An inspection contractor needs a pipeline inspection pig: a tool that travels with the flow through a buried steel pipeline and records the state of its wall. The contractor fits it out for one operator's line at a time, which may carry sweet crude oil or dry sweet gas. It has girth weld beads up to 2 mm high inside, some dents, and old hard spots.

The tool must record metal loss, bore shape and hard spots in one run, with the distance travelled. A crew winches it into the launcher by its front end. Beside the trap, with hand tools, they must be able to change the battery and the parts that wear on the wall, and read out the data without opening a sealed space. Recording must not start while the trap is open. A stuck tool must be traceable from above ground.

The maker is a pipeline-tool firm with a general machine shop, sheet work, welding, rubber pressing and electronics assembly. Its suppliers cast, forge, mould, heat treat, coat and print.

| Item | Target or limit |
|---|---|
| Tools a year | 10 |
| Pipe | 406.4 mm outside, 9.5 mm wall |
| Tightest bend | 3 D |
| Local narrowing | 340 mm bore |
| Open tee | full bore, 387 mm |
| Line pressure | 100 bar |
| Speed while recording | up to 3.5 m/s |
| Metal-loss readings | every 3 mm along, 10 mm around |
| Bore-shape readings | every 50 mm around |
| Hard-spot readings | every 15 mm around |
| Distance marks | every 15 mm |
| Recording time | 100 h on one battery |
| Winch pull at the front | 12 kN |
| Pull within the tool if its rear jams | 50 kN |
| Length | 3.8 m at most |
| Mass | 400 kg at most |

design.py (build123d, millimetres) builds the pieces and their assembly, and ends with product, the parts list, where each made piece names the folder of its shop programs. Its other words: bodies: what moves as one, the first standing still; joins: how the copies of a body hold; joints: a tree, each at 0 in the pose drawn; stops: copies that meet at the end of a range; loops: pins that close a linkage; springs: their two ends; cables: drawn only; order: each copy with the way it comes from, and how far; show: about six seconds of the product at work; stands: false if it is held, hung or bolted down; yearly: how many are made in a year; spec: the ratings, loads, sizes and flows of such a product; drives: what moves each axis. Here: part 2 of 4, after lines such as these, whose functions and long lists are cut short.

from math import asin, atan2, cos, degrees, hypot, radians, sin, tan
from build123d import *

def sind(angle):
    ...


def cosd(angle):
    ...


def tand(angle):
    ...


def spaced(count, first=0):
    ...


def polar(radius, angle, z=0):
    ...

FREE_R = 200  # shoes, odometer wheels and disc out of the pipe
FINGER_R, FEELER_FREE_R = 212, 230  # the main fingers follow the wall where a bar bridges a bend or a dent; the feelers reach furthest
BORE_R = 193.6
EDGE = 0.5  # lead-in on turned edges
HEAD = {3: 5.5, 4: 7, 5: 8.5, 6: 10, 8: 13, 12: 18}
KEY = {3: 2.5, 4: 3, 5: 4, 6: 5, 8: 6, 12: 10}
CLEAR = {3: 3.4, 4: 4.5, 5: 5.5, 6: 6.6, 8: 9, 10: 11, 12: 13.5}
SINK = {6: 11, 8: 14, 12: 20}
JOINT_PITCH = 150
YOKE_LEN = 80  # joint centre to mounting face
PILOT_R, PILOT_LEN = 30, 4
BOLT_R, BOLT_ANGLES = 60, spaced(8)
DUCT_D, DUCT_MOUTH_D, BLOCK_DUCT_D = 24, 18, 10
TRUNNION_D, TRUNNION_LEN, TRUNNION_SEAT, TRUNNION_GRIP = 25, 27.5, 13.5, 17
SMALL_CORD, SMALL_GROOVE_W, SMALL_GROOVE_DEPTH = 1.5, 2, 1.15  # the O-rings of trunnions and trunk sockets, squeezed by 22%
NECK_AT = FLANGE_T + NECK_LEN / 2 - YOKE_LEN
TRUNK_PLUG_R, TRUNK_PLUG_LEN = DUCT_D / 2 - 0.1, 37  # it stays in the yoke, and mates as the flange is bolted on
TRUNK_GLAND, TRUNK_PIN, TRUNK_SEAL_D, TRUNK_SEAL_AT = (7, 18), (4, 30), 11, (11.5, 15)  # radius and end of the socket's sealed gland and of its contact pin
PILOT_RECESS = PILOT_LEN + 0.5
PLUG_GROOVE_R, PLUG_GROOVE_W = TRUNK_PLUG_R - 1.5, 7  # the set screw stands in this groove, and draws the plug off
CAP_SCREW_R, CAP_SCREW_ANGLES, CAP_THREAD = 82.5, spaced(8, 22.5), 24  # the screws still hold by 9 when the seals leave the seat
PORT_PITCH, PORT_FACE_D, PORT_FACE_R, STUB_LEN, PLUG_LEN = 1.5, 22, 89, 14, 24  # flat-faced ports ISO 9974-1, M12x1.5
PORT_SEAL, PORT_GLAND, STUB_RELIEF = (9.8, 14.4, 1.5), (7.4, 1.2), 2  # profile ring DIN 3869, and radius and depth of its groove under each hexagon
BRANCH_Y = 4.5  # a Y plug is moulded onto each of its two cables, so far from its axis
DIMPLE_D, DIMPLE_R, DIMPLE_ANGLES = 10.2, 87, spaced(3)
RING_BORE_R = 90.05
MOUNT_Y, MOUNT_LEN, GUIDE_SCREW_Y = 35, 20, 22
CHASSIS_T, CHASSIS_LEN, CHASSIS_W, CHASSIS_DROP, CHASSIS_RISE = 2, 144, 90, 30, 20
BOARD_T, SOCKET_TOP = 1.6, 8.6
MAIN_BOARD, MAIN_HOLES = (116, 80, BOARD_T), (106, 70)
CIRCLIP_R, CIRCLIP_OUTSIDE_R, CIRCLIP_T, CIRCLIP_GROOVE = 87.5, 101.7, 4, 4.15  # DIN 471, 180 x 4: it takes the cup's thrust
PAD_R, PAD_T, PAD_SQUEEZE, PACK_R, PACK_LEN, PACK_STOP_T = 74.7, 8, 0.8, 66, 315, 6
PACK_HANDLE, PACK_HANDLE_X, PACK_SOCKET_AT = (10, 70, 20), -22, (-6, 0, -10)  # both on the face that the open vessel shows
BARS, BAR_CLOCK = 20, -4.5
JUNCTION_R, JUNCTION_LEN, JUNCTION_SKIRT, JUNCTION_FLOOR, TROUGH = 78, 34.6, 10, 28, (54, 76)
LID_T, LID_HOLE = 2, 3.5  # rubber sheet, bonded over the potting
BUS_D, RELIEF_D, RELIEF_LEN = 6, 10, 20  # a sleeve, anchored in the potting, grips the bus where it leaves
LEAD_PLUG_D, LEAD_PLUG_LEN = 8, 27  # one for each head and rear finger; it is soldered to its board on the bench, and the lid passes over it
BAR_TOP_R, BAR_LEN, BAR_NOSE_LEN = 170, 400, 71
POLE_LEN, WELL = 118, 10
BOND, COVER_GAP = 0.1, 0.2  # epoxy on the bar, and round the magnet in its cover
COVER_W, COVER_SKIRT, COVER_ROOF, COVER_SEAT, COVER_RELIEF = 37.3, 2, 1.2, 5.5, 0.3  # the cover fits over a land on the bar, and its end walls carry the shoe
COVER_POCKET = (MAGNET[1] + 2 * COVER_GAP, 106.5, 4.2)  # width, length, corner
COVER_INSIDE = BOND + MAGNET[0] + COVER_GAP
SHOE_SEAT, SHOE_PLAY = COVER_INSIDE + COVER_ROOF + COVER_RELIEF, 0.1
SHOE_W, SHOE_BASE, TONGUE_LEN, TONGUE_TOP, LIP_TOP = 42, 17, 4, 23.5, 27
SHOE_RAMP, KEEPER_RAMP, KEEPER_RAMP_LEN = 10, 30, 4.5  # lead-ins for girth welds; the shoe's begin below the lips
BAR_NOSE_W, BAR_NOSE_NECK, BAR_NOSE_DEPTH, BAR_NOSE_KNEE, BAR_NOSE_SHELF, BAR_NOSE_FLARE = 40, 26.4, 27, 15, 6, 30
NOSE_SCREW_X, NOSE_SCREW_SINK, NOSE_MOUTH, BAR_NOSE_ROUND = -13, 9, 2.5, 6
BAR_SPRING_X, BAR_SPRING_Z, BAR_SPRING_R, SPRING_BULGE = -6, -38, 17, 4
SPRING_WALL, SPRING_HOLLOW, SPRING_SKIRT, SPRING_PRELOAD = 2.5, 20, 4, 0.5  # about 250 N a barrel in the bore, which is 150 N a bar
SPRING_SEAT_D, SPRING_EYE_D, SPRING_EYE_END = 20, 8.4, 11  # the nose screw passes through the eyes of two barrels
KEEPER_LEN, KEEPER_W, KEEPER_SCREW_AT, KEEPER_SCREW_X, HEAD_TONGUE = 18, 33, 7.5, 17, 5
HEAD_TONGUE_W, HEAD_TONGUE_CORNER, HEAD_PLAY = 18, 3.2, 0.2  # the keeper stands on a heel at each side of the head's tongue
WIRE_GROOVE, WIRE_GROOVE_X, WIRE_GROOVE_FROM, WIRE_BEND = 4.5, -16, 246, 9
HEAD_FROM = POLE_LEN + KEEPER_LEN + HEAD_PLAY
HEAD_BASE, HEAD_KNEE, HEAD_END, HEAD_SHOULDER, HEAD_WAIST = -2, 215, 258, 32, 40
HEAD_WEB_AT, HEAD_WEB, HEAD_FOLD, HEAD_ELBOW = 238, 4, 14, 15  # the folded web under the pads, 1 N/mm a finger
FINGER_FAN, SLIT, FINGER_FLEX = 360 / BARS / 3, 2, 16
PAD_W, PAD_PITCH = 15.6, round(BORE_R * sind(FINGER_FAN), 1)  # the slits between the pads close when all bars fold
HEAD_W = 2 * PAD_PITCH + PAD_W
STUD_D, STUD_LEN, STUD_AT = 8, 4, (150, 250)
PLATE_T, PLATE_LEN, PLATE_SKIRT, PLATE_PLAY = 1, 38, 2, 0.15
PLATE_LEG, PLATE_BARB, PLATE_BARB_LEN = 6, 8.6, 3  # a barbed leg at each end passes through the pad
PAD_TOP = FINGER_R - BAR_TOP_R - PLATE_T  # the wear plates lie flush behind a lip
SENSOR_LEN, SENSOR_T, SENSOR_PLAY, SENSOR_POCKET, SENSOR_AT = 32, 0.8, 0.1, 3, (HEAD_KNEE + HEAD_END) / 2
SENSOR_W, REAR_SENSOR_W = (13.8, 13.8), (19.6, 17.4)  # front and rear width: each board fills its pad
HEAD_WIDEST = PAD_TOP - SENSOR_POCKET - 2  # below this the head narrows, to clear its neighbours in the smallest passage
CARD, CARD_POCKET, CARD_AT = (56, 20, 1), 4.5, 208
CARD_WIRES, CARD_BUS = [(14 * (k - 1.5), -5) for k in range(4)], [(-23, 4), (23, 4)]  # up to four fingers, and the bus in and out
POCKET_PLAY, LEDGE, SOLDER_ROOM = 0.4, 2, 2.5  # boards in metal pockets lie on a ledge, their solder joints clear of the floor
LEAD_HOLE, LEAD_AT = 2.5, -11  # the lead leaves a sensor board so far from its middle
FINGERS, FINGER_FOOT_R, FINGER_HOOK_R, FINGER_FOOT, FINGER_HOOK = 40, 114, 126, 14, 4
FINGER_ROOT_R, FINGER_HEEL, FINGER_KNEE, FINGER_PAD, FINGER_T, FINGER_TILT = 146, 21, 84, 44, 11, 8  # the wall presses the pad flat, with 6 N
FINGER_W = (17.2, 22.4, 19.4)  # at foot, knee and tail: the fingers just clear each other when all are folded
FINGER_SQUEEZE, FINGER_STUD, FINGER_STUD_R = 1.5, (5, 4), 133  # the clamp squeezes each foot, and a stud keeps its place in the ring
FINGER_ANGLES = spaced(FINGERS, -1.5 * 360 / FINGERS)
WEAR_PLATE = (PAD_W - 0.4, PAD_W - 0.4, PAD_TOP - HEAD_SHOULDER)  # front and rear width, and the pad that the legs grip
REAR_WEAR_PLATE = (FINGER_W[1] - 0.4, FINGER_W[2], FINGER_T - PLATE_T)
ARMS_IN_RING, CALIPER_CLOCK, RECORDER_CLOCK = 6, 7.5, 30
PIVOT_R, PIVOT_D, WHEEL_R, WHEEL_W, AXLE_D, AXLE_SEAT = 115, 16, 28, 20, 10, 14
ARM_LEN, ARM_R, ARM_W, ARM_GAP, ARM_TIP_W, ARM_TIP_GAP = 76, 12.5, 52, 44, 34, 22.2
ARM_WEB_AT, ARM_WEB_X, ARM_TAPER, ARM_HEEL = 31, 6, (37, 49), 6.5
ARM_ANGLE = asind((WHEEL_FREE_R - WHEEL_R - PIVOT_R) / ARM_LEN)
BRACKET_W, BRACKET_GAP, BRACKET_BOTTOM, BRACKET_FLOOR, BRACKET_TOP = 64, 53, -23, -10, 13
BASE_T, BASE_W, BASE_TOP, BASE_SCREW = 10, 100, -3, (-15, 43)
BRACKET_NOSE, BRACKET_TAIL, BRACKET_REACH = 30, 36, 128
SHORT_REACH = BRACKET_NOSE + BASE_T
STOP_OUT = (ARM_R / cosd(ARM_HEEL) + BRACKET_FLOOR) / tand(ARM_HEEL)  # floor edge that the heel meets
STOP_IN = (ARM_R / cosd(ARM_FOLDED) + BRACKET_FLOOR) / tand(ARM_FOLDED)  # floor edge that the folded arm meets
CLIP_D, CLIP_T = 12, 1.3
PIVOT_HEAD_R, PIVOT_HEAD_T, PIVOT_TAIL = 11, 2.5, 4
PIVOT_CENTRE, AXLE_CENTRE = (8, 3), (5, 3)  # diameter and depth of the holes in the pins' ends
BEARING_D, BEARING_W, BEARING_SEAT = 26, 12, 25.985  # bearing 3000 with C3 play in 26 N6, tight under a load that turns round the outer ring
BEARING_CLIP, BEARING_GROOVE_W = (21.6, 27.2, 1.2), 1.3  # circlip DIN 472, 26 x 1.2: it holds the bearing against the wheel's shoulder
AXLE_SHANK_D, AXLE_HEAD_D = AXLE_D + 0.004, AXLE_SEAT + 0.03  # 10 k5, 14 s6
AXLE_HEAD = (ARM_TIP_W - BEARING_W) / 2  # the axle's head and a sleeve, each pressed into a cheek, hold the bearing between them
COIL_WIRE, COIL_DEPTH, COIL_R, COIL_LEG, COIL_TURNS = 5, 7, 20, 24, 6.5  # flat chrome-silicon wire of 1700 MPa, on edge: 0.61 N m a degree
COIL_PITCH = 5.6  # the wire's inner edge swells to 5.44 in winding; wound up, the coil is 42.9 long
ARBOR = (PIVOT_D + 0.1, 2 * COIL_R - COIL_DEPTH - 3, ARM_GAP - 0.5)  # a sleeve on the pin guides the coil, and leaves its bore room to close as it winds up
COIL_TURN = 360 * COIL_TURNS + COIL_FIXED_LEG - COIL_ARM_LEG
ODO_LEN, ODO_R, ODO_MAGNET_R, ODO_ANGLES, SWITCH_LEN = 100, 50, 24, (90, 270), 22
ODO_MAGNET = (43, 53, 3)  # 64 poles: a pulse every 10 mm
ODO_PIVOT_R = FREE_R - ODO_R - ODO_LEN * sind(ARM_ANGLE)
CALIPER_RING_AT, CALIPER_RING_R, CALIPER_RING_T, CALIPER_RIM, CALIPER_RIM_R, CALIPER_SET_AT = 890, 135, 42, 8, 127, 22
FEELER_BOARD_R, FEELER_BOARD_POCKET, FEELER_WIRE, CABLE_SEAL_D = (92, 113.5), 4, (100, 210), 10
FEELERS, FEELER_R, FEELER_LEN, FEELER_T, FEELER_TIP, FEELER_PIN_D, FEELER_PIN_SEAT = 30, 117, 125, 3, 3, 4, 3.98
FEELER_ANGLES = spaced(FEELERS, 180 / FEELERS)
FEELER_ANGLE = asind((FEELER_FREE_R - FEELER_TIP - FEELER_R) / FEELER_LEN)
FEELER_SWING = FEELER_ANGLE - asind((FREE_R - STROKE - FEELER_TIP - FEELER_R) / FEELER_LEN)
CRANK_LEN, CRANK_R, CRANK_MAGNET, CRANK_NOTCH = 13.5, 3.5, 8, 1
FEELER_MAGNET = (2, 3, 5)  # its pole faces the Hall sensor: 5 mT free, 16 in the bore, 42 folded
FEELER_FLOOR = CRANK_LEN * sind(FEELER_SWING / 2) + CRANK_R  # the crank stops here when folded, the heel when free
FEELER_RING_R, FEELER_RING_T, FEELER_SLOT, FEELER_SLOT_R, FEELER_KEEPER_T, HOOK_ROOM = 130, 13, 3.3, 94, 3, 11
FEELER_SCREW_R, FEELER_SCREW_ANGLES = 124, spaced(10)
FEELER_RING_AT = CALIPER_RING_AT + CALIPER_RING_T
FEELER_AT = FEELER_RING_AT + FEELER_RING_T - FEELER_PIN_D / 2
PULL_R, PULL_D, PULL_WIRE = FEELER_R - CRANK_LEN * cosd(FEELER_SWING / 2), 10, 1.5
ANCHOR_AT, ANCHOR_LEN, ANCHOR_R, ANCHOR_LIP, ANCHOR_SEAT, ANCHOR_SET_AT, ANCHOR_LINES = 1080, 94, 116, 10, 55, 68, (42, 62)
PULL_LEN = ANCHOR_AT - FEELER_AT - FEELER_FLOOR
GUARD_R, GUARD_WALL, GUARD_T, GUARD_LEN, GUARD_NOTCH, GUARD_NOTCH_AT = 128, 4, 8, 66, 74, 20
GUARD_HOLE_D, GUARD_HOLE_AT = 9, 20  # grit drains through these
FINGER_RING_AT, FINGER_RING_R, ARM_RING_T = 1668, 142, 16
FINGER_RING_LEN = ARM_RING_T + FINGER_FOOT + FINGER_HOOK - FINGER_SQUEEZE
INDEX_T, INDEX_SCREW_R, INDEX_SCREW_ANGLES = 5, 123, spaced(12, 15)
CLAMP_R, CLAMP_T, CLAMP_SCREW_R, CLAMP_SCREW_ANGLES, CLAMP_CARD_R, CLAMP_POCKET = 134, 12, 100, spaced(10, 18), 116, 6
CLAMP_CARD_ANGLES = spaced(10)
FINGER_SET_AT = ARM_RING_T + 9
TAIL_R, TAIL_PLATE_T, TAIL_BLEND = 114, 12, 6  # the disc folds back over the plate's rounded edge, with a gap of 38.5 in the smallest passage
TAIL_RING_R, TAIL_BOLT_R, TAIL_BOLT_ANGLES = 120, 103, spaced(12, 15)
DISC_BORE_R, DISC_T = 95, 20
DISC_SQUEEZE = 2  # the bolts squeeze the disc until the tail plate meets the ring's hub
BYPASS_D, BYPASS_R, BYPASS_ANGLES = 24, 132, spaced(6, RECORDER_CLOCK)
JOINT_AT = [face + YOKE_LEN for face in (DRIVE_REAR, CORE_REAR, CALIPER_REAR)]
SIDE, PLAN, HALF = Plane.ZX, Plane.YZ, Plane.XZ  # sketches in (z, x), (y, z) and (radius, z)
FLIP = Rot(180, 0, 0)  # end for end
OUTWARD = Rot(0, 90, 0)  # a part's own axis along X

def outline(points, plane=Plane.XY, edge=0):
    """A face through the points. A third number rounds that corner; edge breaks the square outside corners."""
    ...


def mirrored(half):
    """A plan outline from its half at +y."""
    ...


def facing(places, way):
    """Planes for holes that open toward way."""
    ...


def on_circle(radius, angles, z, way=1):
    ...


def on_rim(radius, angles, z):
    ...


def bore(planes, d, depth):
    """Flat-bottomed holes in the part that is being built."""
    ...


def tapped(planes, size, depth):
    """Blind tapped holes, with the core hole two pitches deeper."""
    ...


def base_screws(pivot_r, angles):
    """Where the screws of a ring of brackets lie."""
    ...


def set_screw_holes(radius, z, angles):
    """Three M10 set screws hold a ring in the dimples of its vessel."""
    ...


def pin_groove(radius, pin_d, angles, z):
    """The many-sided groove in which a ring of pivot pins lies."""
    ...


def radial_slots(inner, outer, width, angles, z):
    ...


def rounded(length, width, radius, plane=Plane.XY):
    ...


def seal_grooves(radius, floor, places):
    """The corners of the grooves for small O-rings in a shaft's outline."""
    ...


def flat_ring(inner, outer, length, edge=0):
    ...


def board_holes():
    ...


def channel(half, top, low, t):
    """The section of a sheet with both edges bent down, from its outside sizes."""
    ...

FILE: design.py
def make_magnet_cover():
    """A non-magnetic box in which the magnet is potted. Its roof lies below the seats at its ends, so a blow on the shoe passes the magnet by."""
    with BuildPart() as cover:
        with Locations((-COVER_SKIRT, 0, 0)):
            Box(COVER_SKIRT + SHOE_SEAT, COVER_W, POLE_LEN - 2 * SHOE_PLAY, align=(Align.MIN, Align.CENTER, Align.CENTER))
        extrude(rounded(*COVER_POCKET, PLAN.offset(-COVER_SKIRT)), COVER_SKIRT + COVER_INSIDE, mode=Mode.SUBTRACT)
        with Locations((SHOE_SEAT, 0, 0)):
            Box(2 * COVER_RELIEF, SHOE_W, POLE_LEN - 2 * COVER_SEAT, mode=Mode.SUBTRACT)
    return cover.part


def make_pole_shoe():
    """The wear part. Two rails key it on the cover and two lips hold its tongues; with the keeper's screw out, it slides off along the bar."""
    top, half = FREE_R - BAR_TOP_R, POLE_LEN / 2 - SHOE_PLAY
    with BuildPart() as shoe:
        extrude(rounded(SHOE_W, 2 * half, 3, PLAN.offset(SHOE_BASE)), top - SHOE_BASE)
        with Locations((top - BORE_R, 0, 0)):  # crowned to the bore
            Cylinder(BORE_R, POLE_LEN, mode=Mode.INTERSECT)
        with Locations((SHOE_SEAT, 0, 0)):
            Box(top, COVER_W + 2 * SHOE_PLAY, POLE_LEN, align=(Align.MAX, Align.CENTER, Align.CENTER), mode=Mode.SUBTRACT)
        with Locations(*((TONGUE_TOP - SHOE_PLAY, 0, end) for end in (-half, half))):
            Box(top, SHOE_W, 2 * (TONGUE_LEN + SHOE_PLAY), align=(Align.MIN, Align.CENTER, Align.CENTER), mode=Mode.SUBTRACT)
        for way in (1, -1):
            split(bisect_by=Plane((LIP_TOP - 0.2, 0, way * (half - TONGUE_LEN)), z_dir=(cosd(SHOE_RAMP), 0, way * sind(SHOE_RAMP))), keep=Keep.BOTTOM)
    return shoe.part


def make_bar_nose():
    tip, neck = -BAR_NOSE_LEN, BAR_NOSE_NECK / 2
    plan = [(neck, tip), (neck, -BAR_NOSE_FLARE, 20), (BAR_NOSE_W / 2, -BAR_NOSE_KNEE + 1, 12), (BAR_NOSE_W / 2, TONGUE_LEN)]
    with BuildPart() as nose:
        extrude(outline([(tip, -BAR_NOSE_DEPTH), (0, -BAR_NOSE_DEPTH), (0, TONGUE_TOP), (TONGUE_LEN, TONGUE_TOP), (TONGUE_LEN, LIP_TOP),
                         (-BAR_NOSE_KNEE, LIP_TOP, 15), (tip, 0, 1.5)], SIDE), BAR_NOSE_W / 2, both=True)
        extrude(outline(mirrored(plan), PLAN), BAR_NOSE_LEN, both=True, mode=Mode.INTERSECT)
        for way in (1, -1):
            with Locations((BAR_NOSE_SHELF, way * (neck + 5), 0)):
                Box(BAR_NOSE_LEN, 10, 2 * BAR_NOSE_LEN, align=(Align.MAX, Align.CENTER, Align.CENTER), mode=Mode.SUBTRACT)
        fillet(nose.edges().filter_by(Axis.Z).group_by(Axis.X)[0], BAR_NOSE_ROUND)
        bore(facing([(NOSE_SCREW_X, neck, BAR_SPRING_Z)], (0, 1, 0)), SPRING_SEAT_D, BAR_NOSE_NECK)
        bore(facing([(NOSE_SCREW_X, 0, tip)], (0, 0, -1)), CLEAR[8], BAR_NOSE_LEN)
        bore(facing([(NOSE_SCREW_X, 0, tip)], (0, 0, -1)), SINK[8], NOSE_SCREW_SINK)
        chamfer(nose.faces().sort_by(Axis.Z)[0].inner_wires()[0].edges(), NOSE_MOUTH)
    return nose.part


def make_shoe_keeper():
    """It holds the shoe and the head down. A weld drives the shoe against it, and its heels take the tipping."""
    ramp = [(KEEPER_LEN, LIP_TOP - KEEPER_RAMP_LEN * tand(KEEPER_RAMP)), (KEEPER_LEN - KEEPER_RAMP_LEN, LIP_TOP)]
    with BuildPart() as keeper:
        extrude(outline([(0, -WELL), (KEEPER_LEN, -WELL), *ramp, (-TONGUE_LEN, LIP_TOP), (-TONGUE_LEN, TONGUE_TOP), (0, TONGUE_TOP)], SIDE), KEEPER_W / 2, both=True)
        notch = rounded(HEAD_TONGUE_W + 2 * HEAD_PLAY, 2 * TONGUE_LEN, HEAD_TONGUE_CORNER, PLAN.offset(-WELL))
        extrude(Pos(0, 0, KEEPER_LEN) * notch, HEAD_TONGUE, mode=Mode.SUBTRACT)
        top = facing([(LIP_TOP, 0, KEEPER_SCREW_AT)], (1, 0, 0))
        bore(top, CLEAR[6], LIP_TOP + WELL)
        bore(top, SINK[6], LIP_TOP - KEEPER_SCREW_X)
    return keeper.part


BAR_SPRING_AT_R = (BAR_TOP_R + BAR_SPRING_X) * cosd(180 / BARS) + BAR_NOSE_NECK / 2 * sind(180 / BARS)


def spring_noses():
    """The frames of the two noses that a barrel lies between."""
    return {way: Pos(-BAR_SPRING_AT_R, 0, 0) * Rot(0, 0, way * 180 / BARS) * Pos(BAR_TOP_R, 0, 0) for way in (1, -1)}


def between_noses():
    """The wedge between the flanks of two noses, with the preload on each side."""
    reach = 2 * BAR_SPRING_R
    corners = [(nose * Pos(way * x, -way * (BAR_NOSE_NECK / 2 - SPRING_PRELOAD), 0)).position for way, nose in spring_noses().items() for x in (-2 * reach, reach)]
    with BuildPart() as wedge:
        extrude(outline([(corner.X, corner.Y) for corner in corners]), reach, both=True)
    return wedge.part


def barrel_profile(radius):
    ends = [(radius - SPRING_BULGE, way * BAR_SPRING_R) for way in (-1, 1)]
    with BuildSketch() as profile:
        with BuildLine():
            ThreePointArc(ends[0], (radius, 0), ends[1])
            Polyline(ends[1], (0, BAR_SPRING_R), (0, -BAR_SPRING_R), ends[0])
        make_face()
    return profile.face()


def spring_hollow():
    """The room in a barrel. It is open toward the core, so the line's pressure stands on both sides of the wall."""
    with BuildPart() as hollow:
        revolve(Rot(0, -90, 0) * barrel_profile(BAR_SPRING_R - SPRING_WALL), Axis.Y, 180)
        extrude(hollow.faces().filter_by(Axis.X), SPRING_SKIRT, dir=(-1, 0, 0))
        with Locations((-SPRING_SKIRT, 0, 0)):
            Box(3 * BAR_SPRING_R, 2 * BAR_SPRING_R, 3 * BAR_SPRING_R, align=(Align.MAX, Align.CENTER, Align.CENTER))
        Box(8 * BAR_SPRING_R, SPRING_HOLLOW, 4 * BAR_SPRING_R, mode=Mode.INTERSECT)
    return hollow.part


def make_bar_spring():
    """Each end has a half-round tongue with an eye."""
    tongue = SPRING_EYE_END + BAR_NOSE_NECK / 2
    with BuildPart() as spring:
        revolve(barrel_profile(BAR_SPRING_R), Axis.Y)
        add(between_noses(), mode=Mode.INTERSECT)
        add(spring_hollow(), mode=Mode.SUBTRACT)
        for way, nose in spring_noses().items():
            eye = nose * Pos(NOSE_SCREW_X, 0, 0) * Rot(90 - way * 90, 0, 0)
            with BuildSketch(Plane(eye * Plane.XZ.location).offset(-SPRING_EYE_END)):
                Circle(SPRING_SEAT_D / 2 - 0.2)
                Rectangle(SPRING_SEAT_D, SPRING_SEAT_D, align=(Align.CENTER, Align.MIN), mode=Mode.INTERSECT)
            extrude(amount=tongue)
            with Locations(eye):
                Cylinder(SPRING_EYE_D / 2, 2 * SPRING_SEAT_D, mode=Mode.SUBTRACT)
    return spring.part


def pad_planes():
    """The seats of a head's three wear plates, fanned to suit the bore."""
    return [Plane(Vector(polar(BORE_R, a, SENSOR_AT)) + (PAD_TOP - BORE_R, 0, 0), x_dir=(0, 0, 1), z_dir=polar(1, a)) for a in (-FINGER_FAN, 0, FINGER_FAN)]


def head_side():
    """A head's outline from the side, and the window of its looped spring."""
    top, end = PAD_TOP + PLATE_T, BAR_LEN - HEAD_FROM
    foot = [(end, HEAD_BASE), (end, -WELL), (HEAD_FROM, -WELL)]
    fold = lambda at, root, elbow: [(at, HEAD_SHOULDER, root), (at + HEAD_FOLD, HEAD_ELBOW, elbow), (at, HEAD_BASE, root)]
    loop = [(HEAD_FROM, 2, 2), (HEAD_KNEE, top), (HEAD_END, top), (HEAD_END, HEAD_SHOULDER, 2), *fold(HEAD_WEB_AT, 1, 5)]
    window = [(HEAD_FROM + 12, HEAD_BASE, 1.2), (HEAD_KNEE + 2, HEAD_SHOULDER, 6), *fold(HEAD_WEB_AT - HEAD_WEB, 4, 2)]
    return foot + loop, window


def head_slits():
    inner, outer, start = KEEPER_W / 6, PAD_PITCH / 2, HEAD_FROM + 6
    edge = lambda side: [(inner + side * SLIT / 2, start), *((outer + side * (PAD_PITCH - PAD_W) / 2, z) for z in (HEAD_KNEE, BAR_LEN - HEAD_FROM))]
    slit = edge(-1) + edge(1)[::-1]
    reach = [(start, HEAD_BASE + 2), (HEAD_KNEE, HEAD_BASE + 2), (HEAD_KNEE, HEAD_ELBOW), (BAR_LEN, HEAD_ELBOW), (BAR_LEN, HEAD_W), (start, HEAD_W)]
    with BuildPart() as slits:
        extrude([outline([(way * y, z) for y, z in slit], PLAN) for way in (1, -1)], HEAD_W)
        extrude(outline(reach, SIDE), HEAD_W, both=True, mode=Mode.INTERSECT)
    return slits.part


def pocket(board, plane):
    return rounded(board[0] + POCKET_PLAY, board[1] + POCKET_PLAY, 2.1, plane)


def sensor_outline(widths, play=0, plane=Plane.XY):
    """A sensor board, or with play its pocket, from its front and rear width."""
    side = [(end * (SENSOR_LEN / 2 + play), width / 2 + play, 2 + play) for end, width in zip((-1, 1), widths)]
    return outline(side + [(x, -y, r) for x, y, r in side[::-1]], plane)


def leg_slots(pad):
    long, wide = PLATE_T / 2 + PLATE_PLAY, PLATE_LEG / 2 + PLATE_PLAY
    return [pad * Pos(way * (PLATE_LEN - PLATE_T) / 2, 0) * outline(mirrored([(long, -wide), (long, wide)])) for way in (1, -1)]


def cut_pad(pad, width, depth, board):
    """The bed of a wear plate, the slots for its legs, and the pocket for the sensor board under it."""
    outer, inner, low = PLATE_LEN / 2 + PLATE_PLAY, PLATE_LEN / 2 - PLATE_T - PLATE_PLAY, -PLATE_SKIRT - PLATE_PLAY
    extrude(pad * outline(mirrored([(inner, 0, PLATE_T), (inner, low), (outer, low), (outer, 2 * PLATE_T)]), HALF), width / 2, both=True, mode=Mode.SUBTRACT)
    extrude(leg_slots(pad), -depth - 1, mode=Mode.SUBTRACT)
    extrude(sensor_outline(board, SENSOR_PLAY, pad), -SENSOR_POCKET, mode=Mode.SUBTRACT)

def make_sensor_head(drilled=True):
    side, window = head_side()
    base = KEEPER_W / 2
    section = [(base, -WELL), (base, HEAD_BASE), (HEAD_WAIST / 2, HEAD_ELBOW), (HEAD_W / 2, HEAD_WIDEST), (HEAD_W / 2, PAD_TOP + PLATE_T)]
    with BuildPart() as head:
        extrude(outline(side, SIDE) - outline(window, SIDE), HEAD_W / 2, both=True)
        extrude(outline([(x, y) for y, x in mirrored(section)]), BAR_LEN, mode=Mode.INTERSECT)
        extrude(outline(mirrored([(base, 0), (base, HEAD_FROM), (HEAD_W / 2, HEAD_KNEE), (HEAD_W / 2, BAR_LEN)]), PLAN), HEAD_W, both=True, mode=Mode.INTERSECT)
        tongues = rounded(HEAD_TONGUE_W, BAR_LEN - 2 * (HEAD_FROM - TONGUE_LEN), HEAD_TONGUE_CORNER, PLAN.offset(-WELL))
        extrude(Pos(0, 0, BAR_LEN / 2) * tongues, HEAD_TONGUE)
        add(head_slits(), mode=Mode.SUBTRACT)
        for pad in pad_planes()[::2]:
            split(bisect_by=pad.offset(PLATE_T), keep=Keep.BOTTOM)
        for pad in pad_planes():
            cut_pad(pad, PAD_PITCH, WEAR_PLATE[2], SENSOR_W)
        extrude(pocket(CARD, card_seat()), CARD_POCKET, mode=Mode.SUBTRACT)
        extrude(card_outlet(), CARD_POCKET - 0.5, mode=Mode.SUBTRACT)
        with Locations(*facing([(-WELL, 0, z) for z in STUD_AT], (-1, 0, 0))):
            Cylinder(STUD_D / 2, STUD_LEN, align=(Align.CENTER, Align.CENTER, Align.MIN))
        if drilled:
            bore(lead_holes()[:3], LEAD_HOLE, PAD_TOP - HEAD_SHOULDER + 2)
            bore(lead_holes()[3:], LEAD_HOLE, WELL + HEAD_BASE + 1)
    return head.part


def card_outlet():
    """The channel from the card to the groove in the bar's flank."""
    start, end = (CARD[1] / 2 - 4, CARD_AT + CARD[0] / 2 - 4), (KEEPER_W / 2 + 1, WIRE_GROOVE_FROM + 3)
    return outline([(y, z + side) for (y, z), side in ((start, -3), (end, -3), (end, 3), (start, 3))], PLAN.offset(-WELL))


def lead_holes():
    """Down from each sensor, and up from the card."""
    return ([Plane(pad.from_local_coords((LEAD_AT, 0, 0)), z_dir=pad.z_dir) for pad in pad_planes()]
            + facing([(-WELL, y, CARD_AT + z) for z, y in CARD_WIRES[1:]], (-1, 0, 0)))


def card_seat():
    return Plane((CARD_POCKET - WELL, 0, CARD_AT), x_dir=(0, 0, 1), z_dir=(-1, 0, 0))


def plate_leg(width, depth):
    """Half of a wear plate's end, as (y, z): the skirt, the leg, and the barb that catches under the pad."""
    catch = -depth - PLATE_PLAY
    return [(width / 2, -PLATE_SKIRT), (PLATE_LEG / 2, -PLATE_SKIRT), (PLATE_LEG / 2, catch), (PLATE_BARB / 2, catch), (PLATE_LEG / 2 - 1, catch - PLATE_BARB_LEN)]


def wear_plate(front, rear, depth):
    """A staple of non-magnetic steel with a hard face; its rolled ends leave no edge for a weld to catch."""
    half, leg = PLATE_LEN / 2, plate_leg(2 * front, depth)
    with BuildPart() as plate:
        extrude(outline(channel(half, PLATE_T, leg[-1][1], PLATE_T), Plane.XZ), front / 2, both=True)
        extrude(outline(mirrored([(front, 2 * PLATE_T), *leg]), Plane.YZ), PLATE_LEN, both=True, mode=Mode.INTERSECT)
        extrude(outline(mirrored([(front / 2, -half), (rear / 2, half)]), Plane.YX), PLATE_LEN, both=True, mode=Mode.INTERSECT)
    return plate.part


def make_wear_plate():
    return wear_plate(*WEAR_PLATE)


# ---------------------------------------------------------------- wheel arms


def bracket(base, side):
    """A fork on a base with two screws. Its floor stops the arm both ways."""
    way = 1 if base > 0 else -1
    inner, tip = base - way * BASE_T, -BRACKET_NOSE if base > 0 else BRACKET_TAIL
    half, relief = BRACKET_GAP / 2, 3.2
    channel = [(half, tip - way), (half, inner, 4.2)]
    with BuildPart() as fork:
        extrude(outline(mirrored([(BRACKET_W / 2, tip), (BRACKET_W / 2, inner, 4.2), (BASE_W / 2, inner, 2), (BASE_W / 2, base)]), PLAN.offset(BRACKET_BOTTOM)),
                BRACKET_TOP - BRACKET_BOTTOM)
        extrude(outline(side, SIDE), BASE_W, both=True, mode=Mode.INTERSECT)
        extrude(outline(mirrored(channel), PLAN.offset(BRACKET_FLOOR)), BRACKET_W, mode=Mode.SUBTRACT)
        with BuildSketch(PLAN.offset(BRACKET_BOTTOM)):
            with Locations((0, (STOP_IN - STOP_OUT) / 2)):
                Rectangle(BRACKET_GAP, STOP_IN + STOP_OUT)
            with Locations(*((y, z) for y in (-half, half) for z in (relief - STOP_OUT, STOP_IN - relief))):
                Circle(relief)
        extrude(amount=BRACKET_FLOOR - BRACKET_BOTTOM, mode=Mode.SUBTRACT)
        if base > 0:  # the wheel folds through the floor
            extrude(outline(mirrored([(half, BRACKET_TAIL, 4.2), (half, inner, 4.2)]), PLAN), BRACKET_BOTTOM, mode=Mode.SUBTRACT)
        bore(facing([(0, BRACKET_W / 2, 0)], (0, 1, 0)), PIVOT_D, BRACKET_W)
        bore(facing([(BASE_SCREW[0], y * BASE_SCREW[1], base) for y in (-1, 1)], (0, 0, way)), CLEAR[8], BASE_T)
    return fork.part


def make_long_bracket():
    return bracket(BRACKET_REACH, [(-BRACKET_NOSE, BRACKET_BOTTOM), (BRACKET_REACH, BRACKET_BOTTOM), (BRACKET_REACH, BASE_TOP), (2 * BRACKET_TAIL, BASE_TOP, 40),
                                   (PIVOT_D, BRACKET_TOP, 40), (-BRACKET_NOSE, BRACKET_TOP, 18)])


def make_short_bracket():
    return bracket(-SHORT_REACH, [(-SHORT_REACH, BRACKET_BOTTOM), (BRACKET_TAIL, BRACKET_BOTTOM), (BRACKET_TAIL, BRACKET_FLOOR + 3, 3), (PIVOT_D - 4, BRACKET_TOP, 15),
                                  (-ARM_R + 3, BRACKET_TOP, 10), (-BRACKET_NOSE + 7, BASE_TOP, 9), (-SHORT_REACH, BASE_TOP)])


def arm(length, wheel_r):
    """Forked round the spring at one end and round the wheel at the other; the slanted heel is the outer stop."""
    normal = 270 - ARM_HEEL - ARM_ANGLE
    heel = lambda x: (ARM_R - x * sind(normal)) / cosd(normal)
    end, far = length + ARM_R, 2 * length
    plan = [(ARM_W / 2, -length), (ARM_W / 2, ARM_TAPER[0], 8), (ARM_TIP_W / 2, ARM_TAPER[1], 10), (ARM_TIP_W / 2, far)]
    with BuildPart() as lever:
        extrude(outline([(heel(-ARM_R), -ARM_R, ARM_R), (end, -ARM_R, ARM_R), (end, ARM_R, ARM_R), (heel(ARM_R), ARM_R, 2)], SIDE), ARM_W / 2, both=True)
        extrude(outline(mirrored(plan), PLAN), ARM_R, both=True, mode=Mode.INTERSECT)
        extrude(outline(mirrored([(ARM_GAP / 2, -length), (ARM_GAP / 2, ARM_WEB_AT, 4.2)]), PLAN), ARM_R, both=True, mode=Mode.SUBTRACT)
        extrude(outline(mirrored([(ARM_GAP / 2, 0), (ARM_GAP / 2, ARM_TAPER[0], 4.2)]), PLAN.offset(ARM_WEB_X)), -2 * ARM_R, mode=Mode.SUBTRACT)
        extrude(outline(mirrored([(ARM_TIP_GAP / 2, length - wheel_r - 3, 4.2), (ARM_TIP_GAP / 2, far)]), PLAN), ARM_R, both=True, mode=Mode.SUBTRACT)
        bore(facing([(0, ARM_W / 2, 0)], (0, 1, 0)), PIVOT_D, ARM_W)
        bore(facing([(0, ARM_W / 2, length)], (0, 1, 0)), AXLE_SEAT, ARM_W)
    return lever.part


def make_wheel_arm():
    return arm(ARM_LEN, WHEEL_R)


def make_odometer_arm():
    with BuildPart() as lever:
        add(arm(ODO_LEN, ODO_R))
        bore(facing([(0, ARM_TIP_W / 2, ODO_LEN - ODO_MAGNET_R)], (0, 1, 0)), 8, ARM_TIP_W / 2)  # M8x1 for the Hall switch
    return lever.part


def make_pivot_pin():
    radius, groove = PIVOT_D / 2 - 0.025, -BRACKET_W - 0.2
    land, end = groove - CLIP_T - 0.05, groove - PIVOT_TAIL
    head = [(0, PIVOT_HEAD_T), (PIVOT_HEAD_R - EDGE, PIVOT_HEAD_T), (PIVOT_HEAD_R, PIVOT_HEAD_T - EDGE), (PIVOT_HEAD_R, 0)]
    with BuildPart() as pin:
        revolve(outline([*head, (radius, 0), (radius, groove), (CLIP_D / 2, groove), (CLIP_D / 2, land), (radius, land),
                         (radius, end + EDGE), (radius - EDGE, end), (0, end)], HALF))  # the clip's groove is sharp
        bore([Plane.XY.offset(PIVOT_HEAD_T), Plane((0, 0, end), z_dir=(0, 0, -1))], *PIVOT_CENTRE)
    return pin.part


def make_spring_arbor():
    inside, outside, length = ARBOR
    with BuildPart() as arbor:
        revolve(flat_ring(inside / 2, outside / 2, length, EDGE))
    return arbor.part


def make_axle(stock=0):
    shank, head, end = AXLE_SHANK_D / 2 + stock, AXLE_HEAD_D / 2 + stock, ARM_TIP_W / 2
    with BuildPart() as axle:
        revolve(outline([(0, -end), (shank, -end), (shank, end - AXLE_HEAD), (head, end - AXLE_HEAD), (head, end), (0, end)], HALF, EDGE + stock))
        bore([Plane((0, 0, way * end), z_dir=(0, 0, way)) for way in (1, -1)], *AXLE_CENTRE)
    return axle.part


def make_axle_sleeve():
    with BuildPart() as sleeve:
        revolve(flat_ring(AXLE_D / 2 + 0.035, AXLE_SEAT / 2 + 0.025, AXLE_HEAD, 0.3))  # the bore closes by 0.04 when pressed in
    return sleeve.part


def coil_legs():
    """From its tip on the bracket's floor to the coil, and from the coil to its tip under the arm's web."""
    half = COIL_PITCH * COIL_TURN / 720
    first, last = Vector(COIL_R, 0, -half), Vector(polar(COIL_R, COIL_TURN, half))
    return Edge.make_line(first - (0, COIL_LEG, 0), first), Edge.make_line(last, last + polar(COIL_LEG, COIL_TURN + 90))


def make_arm_spring():
    depth, half = COIL_DEPTH / 2 + 0.05, COIL_PITCH * COIL_TURN / 720 + COIL_WIRE / 2
    with BuildPart() as spring:
        revolve(Pos(0, 0, -half) * flat_ring(COIL_R - depth, COIL_R + depth, 2 * half))
        with Locations(*(Plane(leg @ 0.5, x_dir=leg % 0.5, z_dir=(0, 0, 1)) for leg in coil_legs())):
            Box(COIL_LEG, COIL_DEPTH, COIL_WIRE)
    return spring.part


def wheel_profile(radius, stock=0):
    half, seat, shoulder, race = WHEEL_W / 2, BEARING_SEAT / 2 - stock, BEARING_D / 2 - 2, BEARING_W / 2
    tread = [(radius - 2, -half), (radius, 2 - half), (radius, half - 2), (radius - 2, half)]
    groove = [(seat, race + BEARING_GROOVE_W), (BEARING_CLIP[1] / 2, race + BEARING_GROOVE_W), (BEARING_CLIP[1] / 2, race), (seat, race)]
    return outline([(shoulder, EDGE - half), (shoulder + EDGE, -half), *tread, (seat + stock + EDGE, half), (seat, half - stock - EDGE), *groove,
                    (seat, -race), (shoulder, -race)], HALF)


def make_wheel():
    with BuildPart() as wheel:
        revolve(wheel_profile(WHEEL_R))
    return wheel.part


def make_odometer_wheel():
    inside, outside, depth = ODO_MAGNET
    with BuildPart() as wheel:
        revolve(wheel_profile(ODO_R))
        revolve(Pos(0, 0, WHEEL_W / 2 - depth) * flat_ring(inside / 2 - BOND, outside / 2 + BOND, depth), mode=Mode.SUBTRACT)
        bore(on_circle(ODO_R - 13, spaced(6, 30), WHEEL_W / 2), 14, WHEEL_W)
    return wheel.part


# ---------------------------------------------------------------- caliper module


def make_caliper_ring():
    floor, rim = CALIPER_RING_T - FEELER_BOARD_POCKET, FEELER_BOARD_R[1] + 0.5
    with BuildPart() as ring:
        revolve(outline([(RING_BORE_R, CALIPER_RIM), (CALIPER_RIM_R, CALIPER_RIM), (CALIPER_RIM_R, 0), (CALIPER_RING_R, 0), (CALIPER_RING_R, CALIPER_RING_T),
                         (rim, CALIPER_RING_T), (rim, floor), (RING_BORE_R, floor)], HALF, 1))
        tapped(on_circle(*base_screws(PIVOT_R, spaced(ARMS_IN_RING)), CALIPER_RIM, -1), 8, 17)
        tapped(on_circle(FEELER_SCREW_R, FEELER_SCREW_ANGLES, CALIPER_RING_T), 5, 11)
        bore(on_circle(FEELER_WIRE[0], FEELER_WIRE[1:], floor), CABLE_SEAL_D, floor)
        set_screw_holes(CALIPER_RING_R, CALIPER_SET_AT, spaced(3, 180 / ARMS_IN_RING))
    return ring.part


def make_feeler_ring():
    with BuildPart() as ring:
        revolve(flat_ring(RING_BORE_R + 0.2, FEELER_RING_R, FEELER_RING_T, EDGE))
        extrude(pin_groove(FEELER_R, FEELER_PIN_D, FEELER_ANGLES, FEELER_RING_T), -FEELER_PIN_D - 0.05, mode=Mode.SUBTRACT)
        floor = FEELER_AT - FEELER_RING_AT - FEELER_FLOOR
        extrude(radial_slots(FEELER_SLOT_R, FEELER_RING_R, FEELER_SLOT, FEELER_ANGLES, floor), FEELER_RING_T, mode=Mode.SUBTRACT)
        bore(on_circle(PULL_R, FEELER_ANGLES, FEELER_RING_T), HOOK_ROOM, FEELER_RING_T - floor)
        bore(on_circle(FEELER_SCREW_R, FEELER_SCREW_ANGLES, FEELER_RING_T), CLEAR[5], FEELER_RING_T)
    return ring.part


def make_feeler_keeper():
    with BuildPart() as keeper:
        revolve(flat_ring(RING_BORE_R + 0.2, FEELER_RING_R, FEELER_KEEPER_T))
        extrude(radial_slots(PULL_R, FEELER_RING_R, FEELER_SLOT + 0.5, FEELER_ANGLES, 0), FEELER_KEEPER_T, mode=Mode.SUBTRACT)
        bore(on_circle(PULL_R, FEELER_ANGLES, FEELER_KEEPER_T), HOOK_ROOM, FEELER_KEEPER_T)
        bore(on_circle(FEELER_SCREW_R, FEELER_SCREW_ANGLES, FEELER_KEEPER_T), CLEAR[5], FEELER_KEEPER_T)
    return keeper.part


def on_crank(reach):
    """A place on the feeler's short arm, as (z, x) from its pivot."""
    return reach * sind(FEELER_SWING / 2), -reach * cosd(FEELER_SWING / 2)


def magnet_seat():
    """The floor of the notch in the short arm's front edge."""
    z, x = on_crank(CRANK_MAGNET)
    return Pos(x, 0, z) * Rot(0, 90 + FEELER_SWING / 2, 0) * Pos(CRANK_R - CRANK_NOTCH, 0, 0)


def make_feeler():
    along = lambda reach, angle: polar(reach, angle)[:2]
    with BuildPart() as feeler:
        with BuildSketch(SIDE):
            with Locations(along(FEELER_LEN / 2, FEELER_ANGLE)):
                Rectangle(FEELER_LEN, FEELER_T, rotation=FEELER_ANGLE)
            with Locations(along(FEELER_LEN, FEELER_ANGLE)):
                Circle(FEELER_TIP)
            with Locations(on_crank(CRANK_LEN / 2)):
                SlotCenterToCenter(CRANK_LEN, 2 * CRANK_R, rotation=FEELER_SWING / 2 - 90)
            add(outline([(-FEELER_FLOOR, 2, 1), (-3, -6), (5.5, -3, 3), (along(16, FEELER_ANGLE)), (1, 7, 3), (-FEELER_FLOOR, 7, 1)]))
        extrude(amount=FEELER_T / 2, both=True)
        with Locations(magnet_seat()):
            Box(FEELER_MAGNET[0], FEELER_T, FEELER_MAGNET[2] + 0.6, align=(Align.MIN, Align.CENTER, Align.CENTER), mode=Mode.SUBTRACT)
        for (z, x), d in (((0, 0), FEELER_PIN_SEAT), (on_crank(CRANK_LEN), 3)):
            bore(facing([(x, FEELER_T / 2, z)], (0, 1, 0)), d, FEELER_T)
    return feeler.part


def make_feeler_spring():
    with BuildPart() as spring:
        revolve(flat_ring(PULL_D / 2 - PULL_WIRE, PULL_D / 2, PULL_LEN))
    return spring.part


def make_anchor_ring():
    inner, outer = round(PULL_R - 1.5, 1), round(PULL_R + 1.5, 1)
    lines = [p for z in ANCHOR_LINES for p in ((ANCHOR_R, z), (ANCHOR_R - 1.5, z), (ANCHOR_R - 1.5, z + 3), (ANCHOR_R, z + 3))]
    with BuildPart() as ring:
        revolve(outline([(inner, 0), (outer, 0), (outer, ANCHOR_LIP), (ANCHOR_R, ANCHOR_LIP), *lines, (ANCHOR_R, ANCHOR_LEN),
                         (RING_BORE_R, ANCHOR_LEN), (RING_BORE_R, ANCHOR_SEAT), (inner, ANCHOR_SEAT)], HALF, EDGE))
        bore(on_rim(outer, FEELER_ANGLES, ANCHOR_LIP / 2 - 1), 2.5, 4)  # the springs hook in here
        tapped(on_circle(*base_screws(PIVOT_R, spaced(ARMS_IN_RING)), ANCHOR_LEN), 8, 14)
        set_screw_holes(ANCHOR_R, ANCHOR_SET_AT, spaced(3, 180 / ARMS_IN_RING))
    return ring.part


def guard_holes():
    return on_rim(GUARD_R, spaced(ARMS_IN_RING, 180 / ARMS_IN_RING), GUARD_HOLE_AT)


def make_arm_guard():
    inside = GUARD_R - GUARD_WALL
    notch = outline([(PIVOT_R, -GUARD_NOTCH / 2), (GUARD_R + 1, -GUARD_NOTCH / 2), (GUARD_R + 1, GUARD_NOTCH / 2), (PIVOT_R, GUARD_NOTCH / 2)],
                    Plane.XY.offset(GUARD_NOTCH_AT))
    with BuildPart() as guard:
        revolve(outline([(RING_BORE_R, 0), (GUARD_R, 0), (GUARD_R, GUARD_LEN), (inside, GUARD_LEN), (inside, GUARD_T), (RING_BORE_R, GUARD_T)], HALF, EDGE))
        extrude([Rot(0, 0, a) * notch for a in spaced(ARMS_IN_RING)], GUARD_LEN, mode=Mode.SUBTRACT)
        bore(on_circle(*base_screws(PIVOT_R, spaced(ARMS_IN_RING)), GUARD_T), CLEAR[8], GUARD_T)
        bore(guard_holes(), GUARD_HOLE_D, 2 * GUARD_WALL)
    return guard.part


# ---------------------------------------------------------------- recorder module


def make_finger_ring():
    flange, end = ARM_RING_T - INDEX_T, FINGER_RING_LEN
    with BuildPart() as ring:
        revolve(outline([(RING_BORE_R, 0), (FINGER_RING_R, 0), (FINGER_RING_R, flange), (FINGER_FOOT_R, flange), (FINGER_FOOT_R, end), (RING_BORE_R, end)], HALF, 1))
        tapped(on_circle(*base_screws(PIVOT_R, spaced(ARMS_IN_RING, RECORDER_CLOCK)), 0, -1), 8, 17)
        tapped(on_circle(CLAMP_SCREW_R, CLAMP_SCREW_ANGLES, end), 6, 15)
        bore(on_circle(INDEX_SCREW_R, INDEX_SCREW_ANGLES, flange), CLEAR[6], flange)
        set_screw_holes(FINGER_FOOT_R, FINGER_SET_AT, DIMPLE_ANGLES)
    return ring.part


def make_index_plate():
    with BuildPart() as plate:
        revolve(flat_ring(FINGER_FOOT_R + 0.3, FINGER_RING_R, INDEX_T))
        bore(on_circle(FINGER_STUD_R, FINGER_ANGLES, INDEX_T), FINGER_STUD[0] + 0.3, INDEX_T)
        bore(on_circle(INDEX_SCREW_R, INDEX_SCREW_ANGLES, INDEX_T), 6, INDEX_T)
    return plate.part


def clamp_card_seats():
    return [Plane(polar(CLAMP_CARD_R, a, CLAMP_T - CLAMP_POCKET), x_dir=polar(1, a + 90), z_dir=(0, 0, 1)) for a in CLAMP_CARD_ANGLES]


def make_finger_clamp():
    inner = RING_BORE_R + 0.2
    with BuildPart() as clamp:
        revolve(outline([(inner, 0), (FINGER_HOOK_R, 0), (FINGER_HOOK_R, -FINGER_HOOK), (CLAMP_R, -FINGER_HOOK), (CLAMP_R, CLAMP_T), (inner, CLAMP_T)], HALF, EDGE))
        bore(on_circle(CLAMP_SCREW_R, CLAMP_SCREW_ANGLES, CLAMP_T), CLEAR[6], CLAMP_T)
        extrude([pocket(CARD, seat) for seat in clamp_card_seats()], CLAMP_POCKET, mode=Mode.SUBTRACT)
        extrude([pocket([side - 2 * LEDGE for side in CARD], seat) for seat in clamp_card_seats()], -SOLDER_ROOM, mode=Mode.SUBTRACT)
    return clamp.part


def make_card_lid():
    with BuildPart() as lid:
        revolve(flat_ring(RING_BORE_R + 0.5, CLAMP_R, LID_T))
        bore(on_circle(CLAMP_SCREW_R, CLAMP_SCREW_ANGLES, LID_T), SINK[6], LID_T)
        for seat in clamp_card_seats():
            for places, d in ((CARD_WIRES, LEAD_PLUG_D + 0.3), (CARD_BUS, LID_HOLE)):
                bore(facing([seat.from_local_coords((x, y, CLAMP_POCKET + LID_T - CLAMP_T)) for x, y in places], (0, 0, 1)), d, LID_T)
    return lid.part


def on_pad(along, up):
    """A place on a rear finger's pad, as (z, x) from the finger's foot."""
    return (FINGER_KNEE + along * cosd(FINGER_TILT) - up * sind(FINGER_TILT), FREE_R - FINGER_FOOT_R + along * sind(FINGER_TILT) + up * cosd(FINGER_TILT))


def finger_side():
    """A rear finger from the side, with heights from its foot."""
    hook, root = FINGER_HOOK_R - FINGER_FOOT_R - 0.2, FINGER_ROOT_R - FINGER_FOOT_R
    pad = [(*on_pad(3, -FINGER_T), 10), (*on_pad(FINGER_PAD, -FINGER_T), 2), on_pad(FINGER_PAD, 0), on_pad(0, 0)]
    return [(0, 0), (FINGER_FOOT + FINGER_HOOK, 0), (FINGER_FOOT + FINGER_HOOK, hook), (FINGER_FOOT, hook), (FINGER_FOOT, FINGER_HEEL, 2), *pad, (0, root, 4)]


def finger_pad():
    z, x = on_pad(FINGER_PAD / 2, -PLATE_T)
    return Plane((x, 0, z), x_dir=(sind(FINGER_TILT), 0, cosd(FINGER_TILT)), z_dir=(cosd(FINGER_TILT), 0, -sind(FINGER_TILT)))


def finger_lead_hole():
    return Plane(finger_pad().from_local_coords((LEAD_AT, 0, 0)), z_dir=finger_pad().z_dir)


def make_rear_finger(drilled=True):
    foot, knee, tail = (width / 2 for width in FINGER_W)
    length, top = on_pad(FINGER_PAD, -FINGER_T)[0], FREE_R - FINGER_FOOT_R
    with BuildPart() as finger:
        extrude(outline(finger_side(), SIDE), knee, both=True)
        extrude(outline(mirrored([(foot, 0), (knee, top), (knee, 2 * top)]), Plane.YX), -length, mode=Mode.INTERSECT)
        extrude(outline(mirrored([(knee, 0), (knee, FINGER_KNEE), (tail, length)]), PLAN), 2 * top, mode=Mode.INTERSECT)
        cut_pad(finger_pad(), 2 * FINGER_W[1], REAR_WEAR_PLATE[2], REAR_SENSOR_W)
        with Locations((FINGER_STUD_R - FINGER_FOOT_R, 0, 0)):
            Cylinder(FINGER_STUD[0] / 2, FINGER_STUD[1], align=(Align.CENTER, Align.CENTER, Align.MAX))
        if drilled:
            bore([finger_lead_hole()], LEAD_HOLE, FINGER_T + 1)
    return finger.part


def make_rear_wear_plate():
    return wear_plate(*REAR_WEAR_PLATE)


def make_tail_ring():
    end = ARM_RING_T + DISC_T - DISC_SQUEEZE
    with BuildPart() as ring:
        revolve(outline([(RING_BORE_R, 0), (TAIL_RING_R, 0), (TAIL_RING_R, ARM_RING_T, TAIL_BLEND), (DISC_BORE_R - 0.2, ARM_RING_T), (DISC_BORE_R - 0.2, end),
                         (RING_BORE_R, end)], HALF, EDGE))
        bore(on_circle(*base_screws(PIVOT_R, spaced(ARMS_IN_RING, RECORDER_CLOCK)), ARM_RING_T), 8, ARM_RING_T)
        bore(on_circle(TAIL_BOLT_R, TAIL_BOLT_ANGLES, ARM_RING_T), 8, ARM_RING_T)
    return ring.part


def make_tail_disc():
    with BuildPart() as disc:
        revolve(flat_ring(DISC_BORE_R, FREE_R, DISC_T))
        bore(on_circle(TAIL_BOLT_R, TAIL_BOLT_ANGLES, DISC_T), CLEAR[8], DISC_T)
        bore(on_circle(BYPASS_R, BYPASS_ANGLES, DISC_T), BYPASS_D, DISC_T)
    return disc.part


def make_tail_plate():
    with BuildPart() as plate:
        revolve(outline([(PILOT_R - 10, 0), (TAIL_R, 0, TAIL_BLEND), (TAIL_R, TAIL_PLATE_T, TAIL_BLEND / 2), (PILOT_R - 10, TAIL_PLATE_T)], HALF))
        bore(on_circle(TAIL_BOLT_R, TAIL_BOLT_ANGLES, TAIL_PLATE_T), CLEAR[8], TAIL_PLATE_T)
        bore(on_circle(BOLT_R, BOLT_ANGLES[::4], TAIL_PLATE_T), CLEAR[12], TAIL_PLATE_T)
        bore(on_circle(CAP_SCREW_R, CAP_SCREW_ANGLES, TAIL_PLATE_T), SINK[8], TAIL_PLATE_T)
        bore(on_circle(*base_screws(ODO_PIVOT_R, ODO_ANGLES), TAIL_PLATE_T), 8, TAIL_PLATE_T)
    return plate.part


# ---------------------------------------------------------------- circuit boards


def oblong_board(size, holes=()):
    with BuildPart() as board:
        extrude(rounded(*size[:2], 2), size[2])
        if holes:
            bore(facing([(x, y, size[2]) for x, y in holes], (0, 0, 1)), 3.2, size[2])
    return board.part


def finger_board(widths):
    with BuildPart() as board:
        extrude(sensor_outline(widths), SENSOR_T)
    return board.part


def make_sensor_board():
    return finger_board(SENSOR_W)


def make_rear_sensor_board():
    return finger_board(REAR_SENSOR_W)


def make_collector_card():
    return oblong_board(CARD)


def make_power_board():
    return oblong_board(MAIN_BOARD, board_holes())


def make_logger_board():
    return oblong_board(MAIN_BOARD, board_holes())


def make_feeler_board():
    with BuildPart() as board:
        revolve(flat_ring(*FEELER_BOARD_R, BOARD_T))
    return board.part


def make_junction_board():
    with BuildPart() as board:
        revolve(flat_ring(TROUGH[0] + 0.5, TROUGH[1] - 0.5, BOARD_T))
    return board.part

# ---------------------------------------------------------------- bought parts


def turned(*points):
    with BuildPart() as part:
        revolve(outline(points, HALF))
    return part.part


def make_screw(size, length):
    with BuildPart() as screw:
        revolve(outline([(0, -length), (size / 2, -length), (size / 2, 0), (HEAD[size] / 2, 0), (HEAD[size] / 2, 0.9 * size), (HEAD[size] / 2 - 0.1 * size, size),
                         (0, size)], HALF))
        with BuildSketch(Plane.XY.offset(size)):
            RegularPolygon(KEY[size] / 2, 6, major_radius=False)
        extrude(amount=-0.55 * size, mode=Mode.SUBTRACT)
    return screw.part


def make_set_screw(size, length):
    with BuildPart() as screw:
        revolve(outline([(0, -length), (size / 2 - 0.6, -length), (size / 2, 0.6 - length), (size / 2, 0), (0, 0)], HALF))
        with BuildSketch():
            RegularPolygon(size / 4, 6, major_radius=False)
        extrude(amount=-0.45 * size, mode=Mode.SUBTRACT)
    return screw.part


def make_dowel(d, length):
    r, lead = d / 2, d / 10
    return turned((0, 0), (r - lead, 0), (r, lead), (r, length - lead), (r - lead, length), (0, length))


def make_sleeve(inside, outside, length):
    return turned((inside / 2, 0), (outside / 2, 0), (outside / 2, length), (inside / 2, length))


def make_clip():
    with BuildPart() as clip:
        revolve(flat_ring(CLIP_D / 2, 11.5, CLIP_T))
        Box(CLIP_D, 10.4, 4 * CLIP_T, align=(Align.MIN, Align.CENTER, Align.CENTER), mode=Mode.SUBTRACT)
    return clip.part


def make_circlip():
    with BuildPart() as clip:
        revolve(flat_ring(CIRCLIP_R, CIRCLIP_OUTSIDE_R, CIRCLIP_T))
        Box(CIRCLIP_OUTSIDE_R + 1, 12, 4 * CIRCLIP_T, align=(Align.MAX, Align.CENTER, Align.CENTER), mode=Mode.SUBTRACT)
    return clip.part


def make_bearing_clip():
    inside, outside, thick = BEARING_CLIP
    with BuildPart() as clip:
        revolve(flat_ring(inside / 2, outside / 2, thick))
        Box(outside, 7, 4 * thick, align=(Align.MAX, Align.CENTER, Align.CENTER), mode=Mode.SUBTRACT)
    return clip.part


def make_o_ring(inside, cord):
    with BuildPart() as ring:
        Torus((inside + cord) / 2, cord / 2)
    return ring.part


def make_block_magnet(size):
    with BuildPart() as magnet:
        Box(*size, align=(Align.MIN, Align.CENTER, Align.CENTER))
    return magnet.part


def make_band_clamp(radius, width):
    with BuildPart() as clamp:
        revolve(Pos(0, 0, -width / 2) * flat_ring(radius, radius + 0.8, width))
        with Locations((-radius - 0.5, 0, 0)):
            Box(width - 3, width + 8, width + 1, align=(Align.MAX, Align.CENTER, Align.CENTER))
    return clamp.part


def port_fitting(*body):
    """What screws into a port: a stud end ISO 9974-2, a hexagon with the groove for its face seal, and a body."""
    neck, (rim, depth) = PORT_SEAL[0] / 2, PORT_GLAND
    gland = [(6, -STUB_RELIEF), (neck, -STUB_RELIEF), (neck, depth), (rim, depth), (rim, 0), (8, 0), (8, 5), (6, 5)]
    with BuildPart() as fitting:
        revolve(outline([(0, -STUB_LEN), (6, -STUB_LEN), *gland, (6, 6), *body], HALF))
        with BuildSketch():
            RegularPolygon(8.5, 6, major_radius=False)
            Circle(rim, mode=Mode.SUBTRACT)
        extrude(amount=6)
    return fitting.part


def make_port_seal():
    inside, outside, thick = PORT_SEAL
    return turned((inside / 2, 2 * thick / 3), (6, 0), (outside / 2, 0), (outside / 2, thick), (inside / 2, thick))


def make_connector():
    return port_fitting((7, 6), (7, 14), (0, 14))


def make_plug():
    return turned((7, 7), (8.5, 7), (8.5, 17), (5, PLUG_LEN), (0, PLUG_LEN), (0, 14), (7, 14))


def make_y_plug():
    with BuildPart() as plug:
        add(make_blanking_cap())
        with Locations((0, BRANCH_Y, 16), (0, -BRANCH_Y, 16)):
            Cone(3.8, 2.5, PLUG_LEN - 16, align=(Align.CENTER, Align.CENTER, Align.MIN))
    return plug.part


def make_trunk_socket():
    (gland, step), (pin, end) = TRUNK_GLAND, TRUNK_PIN
    grooves = seal_grooves(gland, gland - SMALL_GROOVE_DEPTH, TRUNK_SEAL_AT)
    return port_fitting((gland, 6), *grooves, (gland, step - EDGE), (gland - EDGE, step), (pin, step), (pin, end - 1), (pin - 1, end), (0, end))


def make_trunk_plug():
    (gland, step), (pin, end), screw = TRUNK_GLAND, TRUNK_PIN, YOKE_LEN + NECK_AT + PILOT_RECESS
    front, back = screw - PLUG_GROOVE_W / 2, screw + PLUG_GROOVE_W / 2
    outside = [(TRUNK_PLUG_R, 6.2), (TRUNK_PLUG_R, front), (PLUG_GROOVE_R, front), (PLUG_GROOVE_R, back), (TRUNK_PLUG_R, back),
               (TRUNK_PLUG_R, TRUNK_PLUG_LEN - EDGE), (TRUNK_PLUG_R - EDGE, TRUNK_PLUG_LEN), (0, TRUNK_PLUG_LEN)]
    return turned(*outside, (0, end + 0.5), (pin + 0.05, end + 0.5), (pin + 0.05, step + 0.5), (gland + 0.03, step + 0.5), (gland + 0.03, 8), (gland + 0.8, 6.2))


def make_blanking_cap():
    return turned((7, 7), (8.5, 7), (8.5, 17), (7.5, 18), (0, 18), (0, 14), (7, 14))


def make_purge_plug():
    return port_fitting((0, 6))


def make_strain_relief():
    inner, outer = BUS_D / 2, RELIEF_D / 2
    return turned((inner, -2 * LID_T), (outer + 2, -2 * LID_T), (outer + 2, -LID_T), (outer, -LID_T), (outer, 0), (inner + 1, RELIEF_LEN), (inner, RELIEF_LEN))


def make_battery_pack():
    width, span, height = PACK_HANDLE
    with BuildPart() as pack:
        revolve(flat_ring(0, PACK_R, PACK_LEN, 2))
        extrude(outline(channel(span / 2, height, 0, 3), Plane((PACK_HANDLE_X, 0, 0), x_dir=(0, -1, 0), z_dir=(1, 0, 0))), width / 2, both=True)
        with Locations(Pos(PACK_SOCKET_AT) * OUTWARD):
            Box(20, 20, 12)
            Cylinder(7, 14, align=(Align.CENTER, Align.CENTER, Align.MIN))
    return pack.part


def make_lead_plug():
    return make_dowel(LEAD_PLUG_D, LEAD_PLUG_LEN)


def make_probe():
    return port_fitting((8, 6), (8, 24), (0, 24))


def make_grommet():
    hole, lip, t = DUCT_D / 2, DUCT_D / 2 + 2, CHASSIS_T
    return turned((hole - 3, -t), (lip, -t), (lip, 0), (hole, 0), (hole, t), (lip, t), (hole, 2 * t), (hole - 3, 2 * t))


def make_rubber_mount():
    return turned((0, -8), (2.5, -8), (2.5, 0), (7.5, 0), (7.5, MOUNT_LEN), (2.5, MOUNT_LEN), (2.5, MOUNT_LEN - 8), (0, MOUNT_LEN - 8))


def make_towing_eye():
    with BuildPart() as eye:
        revolve(outline([(0, -30), (10, -30), (10, 0), (20, 0), (20, 6), (14, 14), (0, 14)], HALF))
        with Locations((0, 0, 35)):
            Torus(28, 8, rotation=(0, 90, 0))
    return eye.part


# ---------------------------------------------------------------- where the copies stand


def station(y, angle=0):
    """The frame on the tool's axis at a station, with X outward at that angle."""
    return Pos(0, y, FEELER_FREE_R) * Rot(-90, 0, 0) * Rot(0, 0, angle - 90)


def ring_of(frame, radius, angles, z=0):
    return [frame * Rot(0, 0, a) * Pos(radius, 0, z) for a in angles]


def both_ends(frame, length):
    return [frame, frame * Pos(0, 0, length) * FLIP]


TOW_LINKS = [station(y) for y in JOINT_AT]
YOKES = [end for link in TOW_LINKS for end in both_ends(link, JOINT_PITCH)]
TRUNNIONS = [place * OUTWARD for yoke in YOKES for place in ring_of(yoke, TRUNNION_SEAT, (0, 180, 90, 270))]
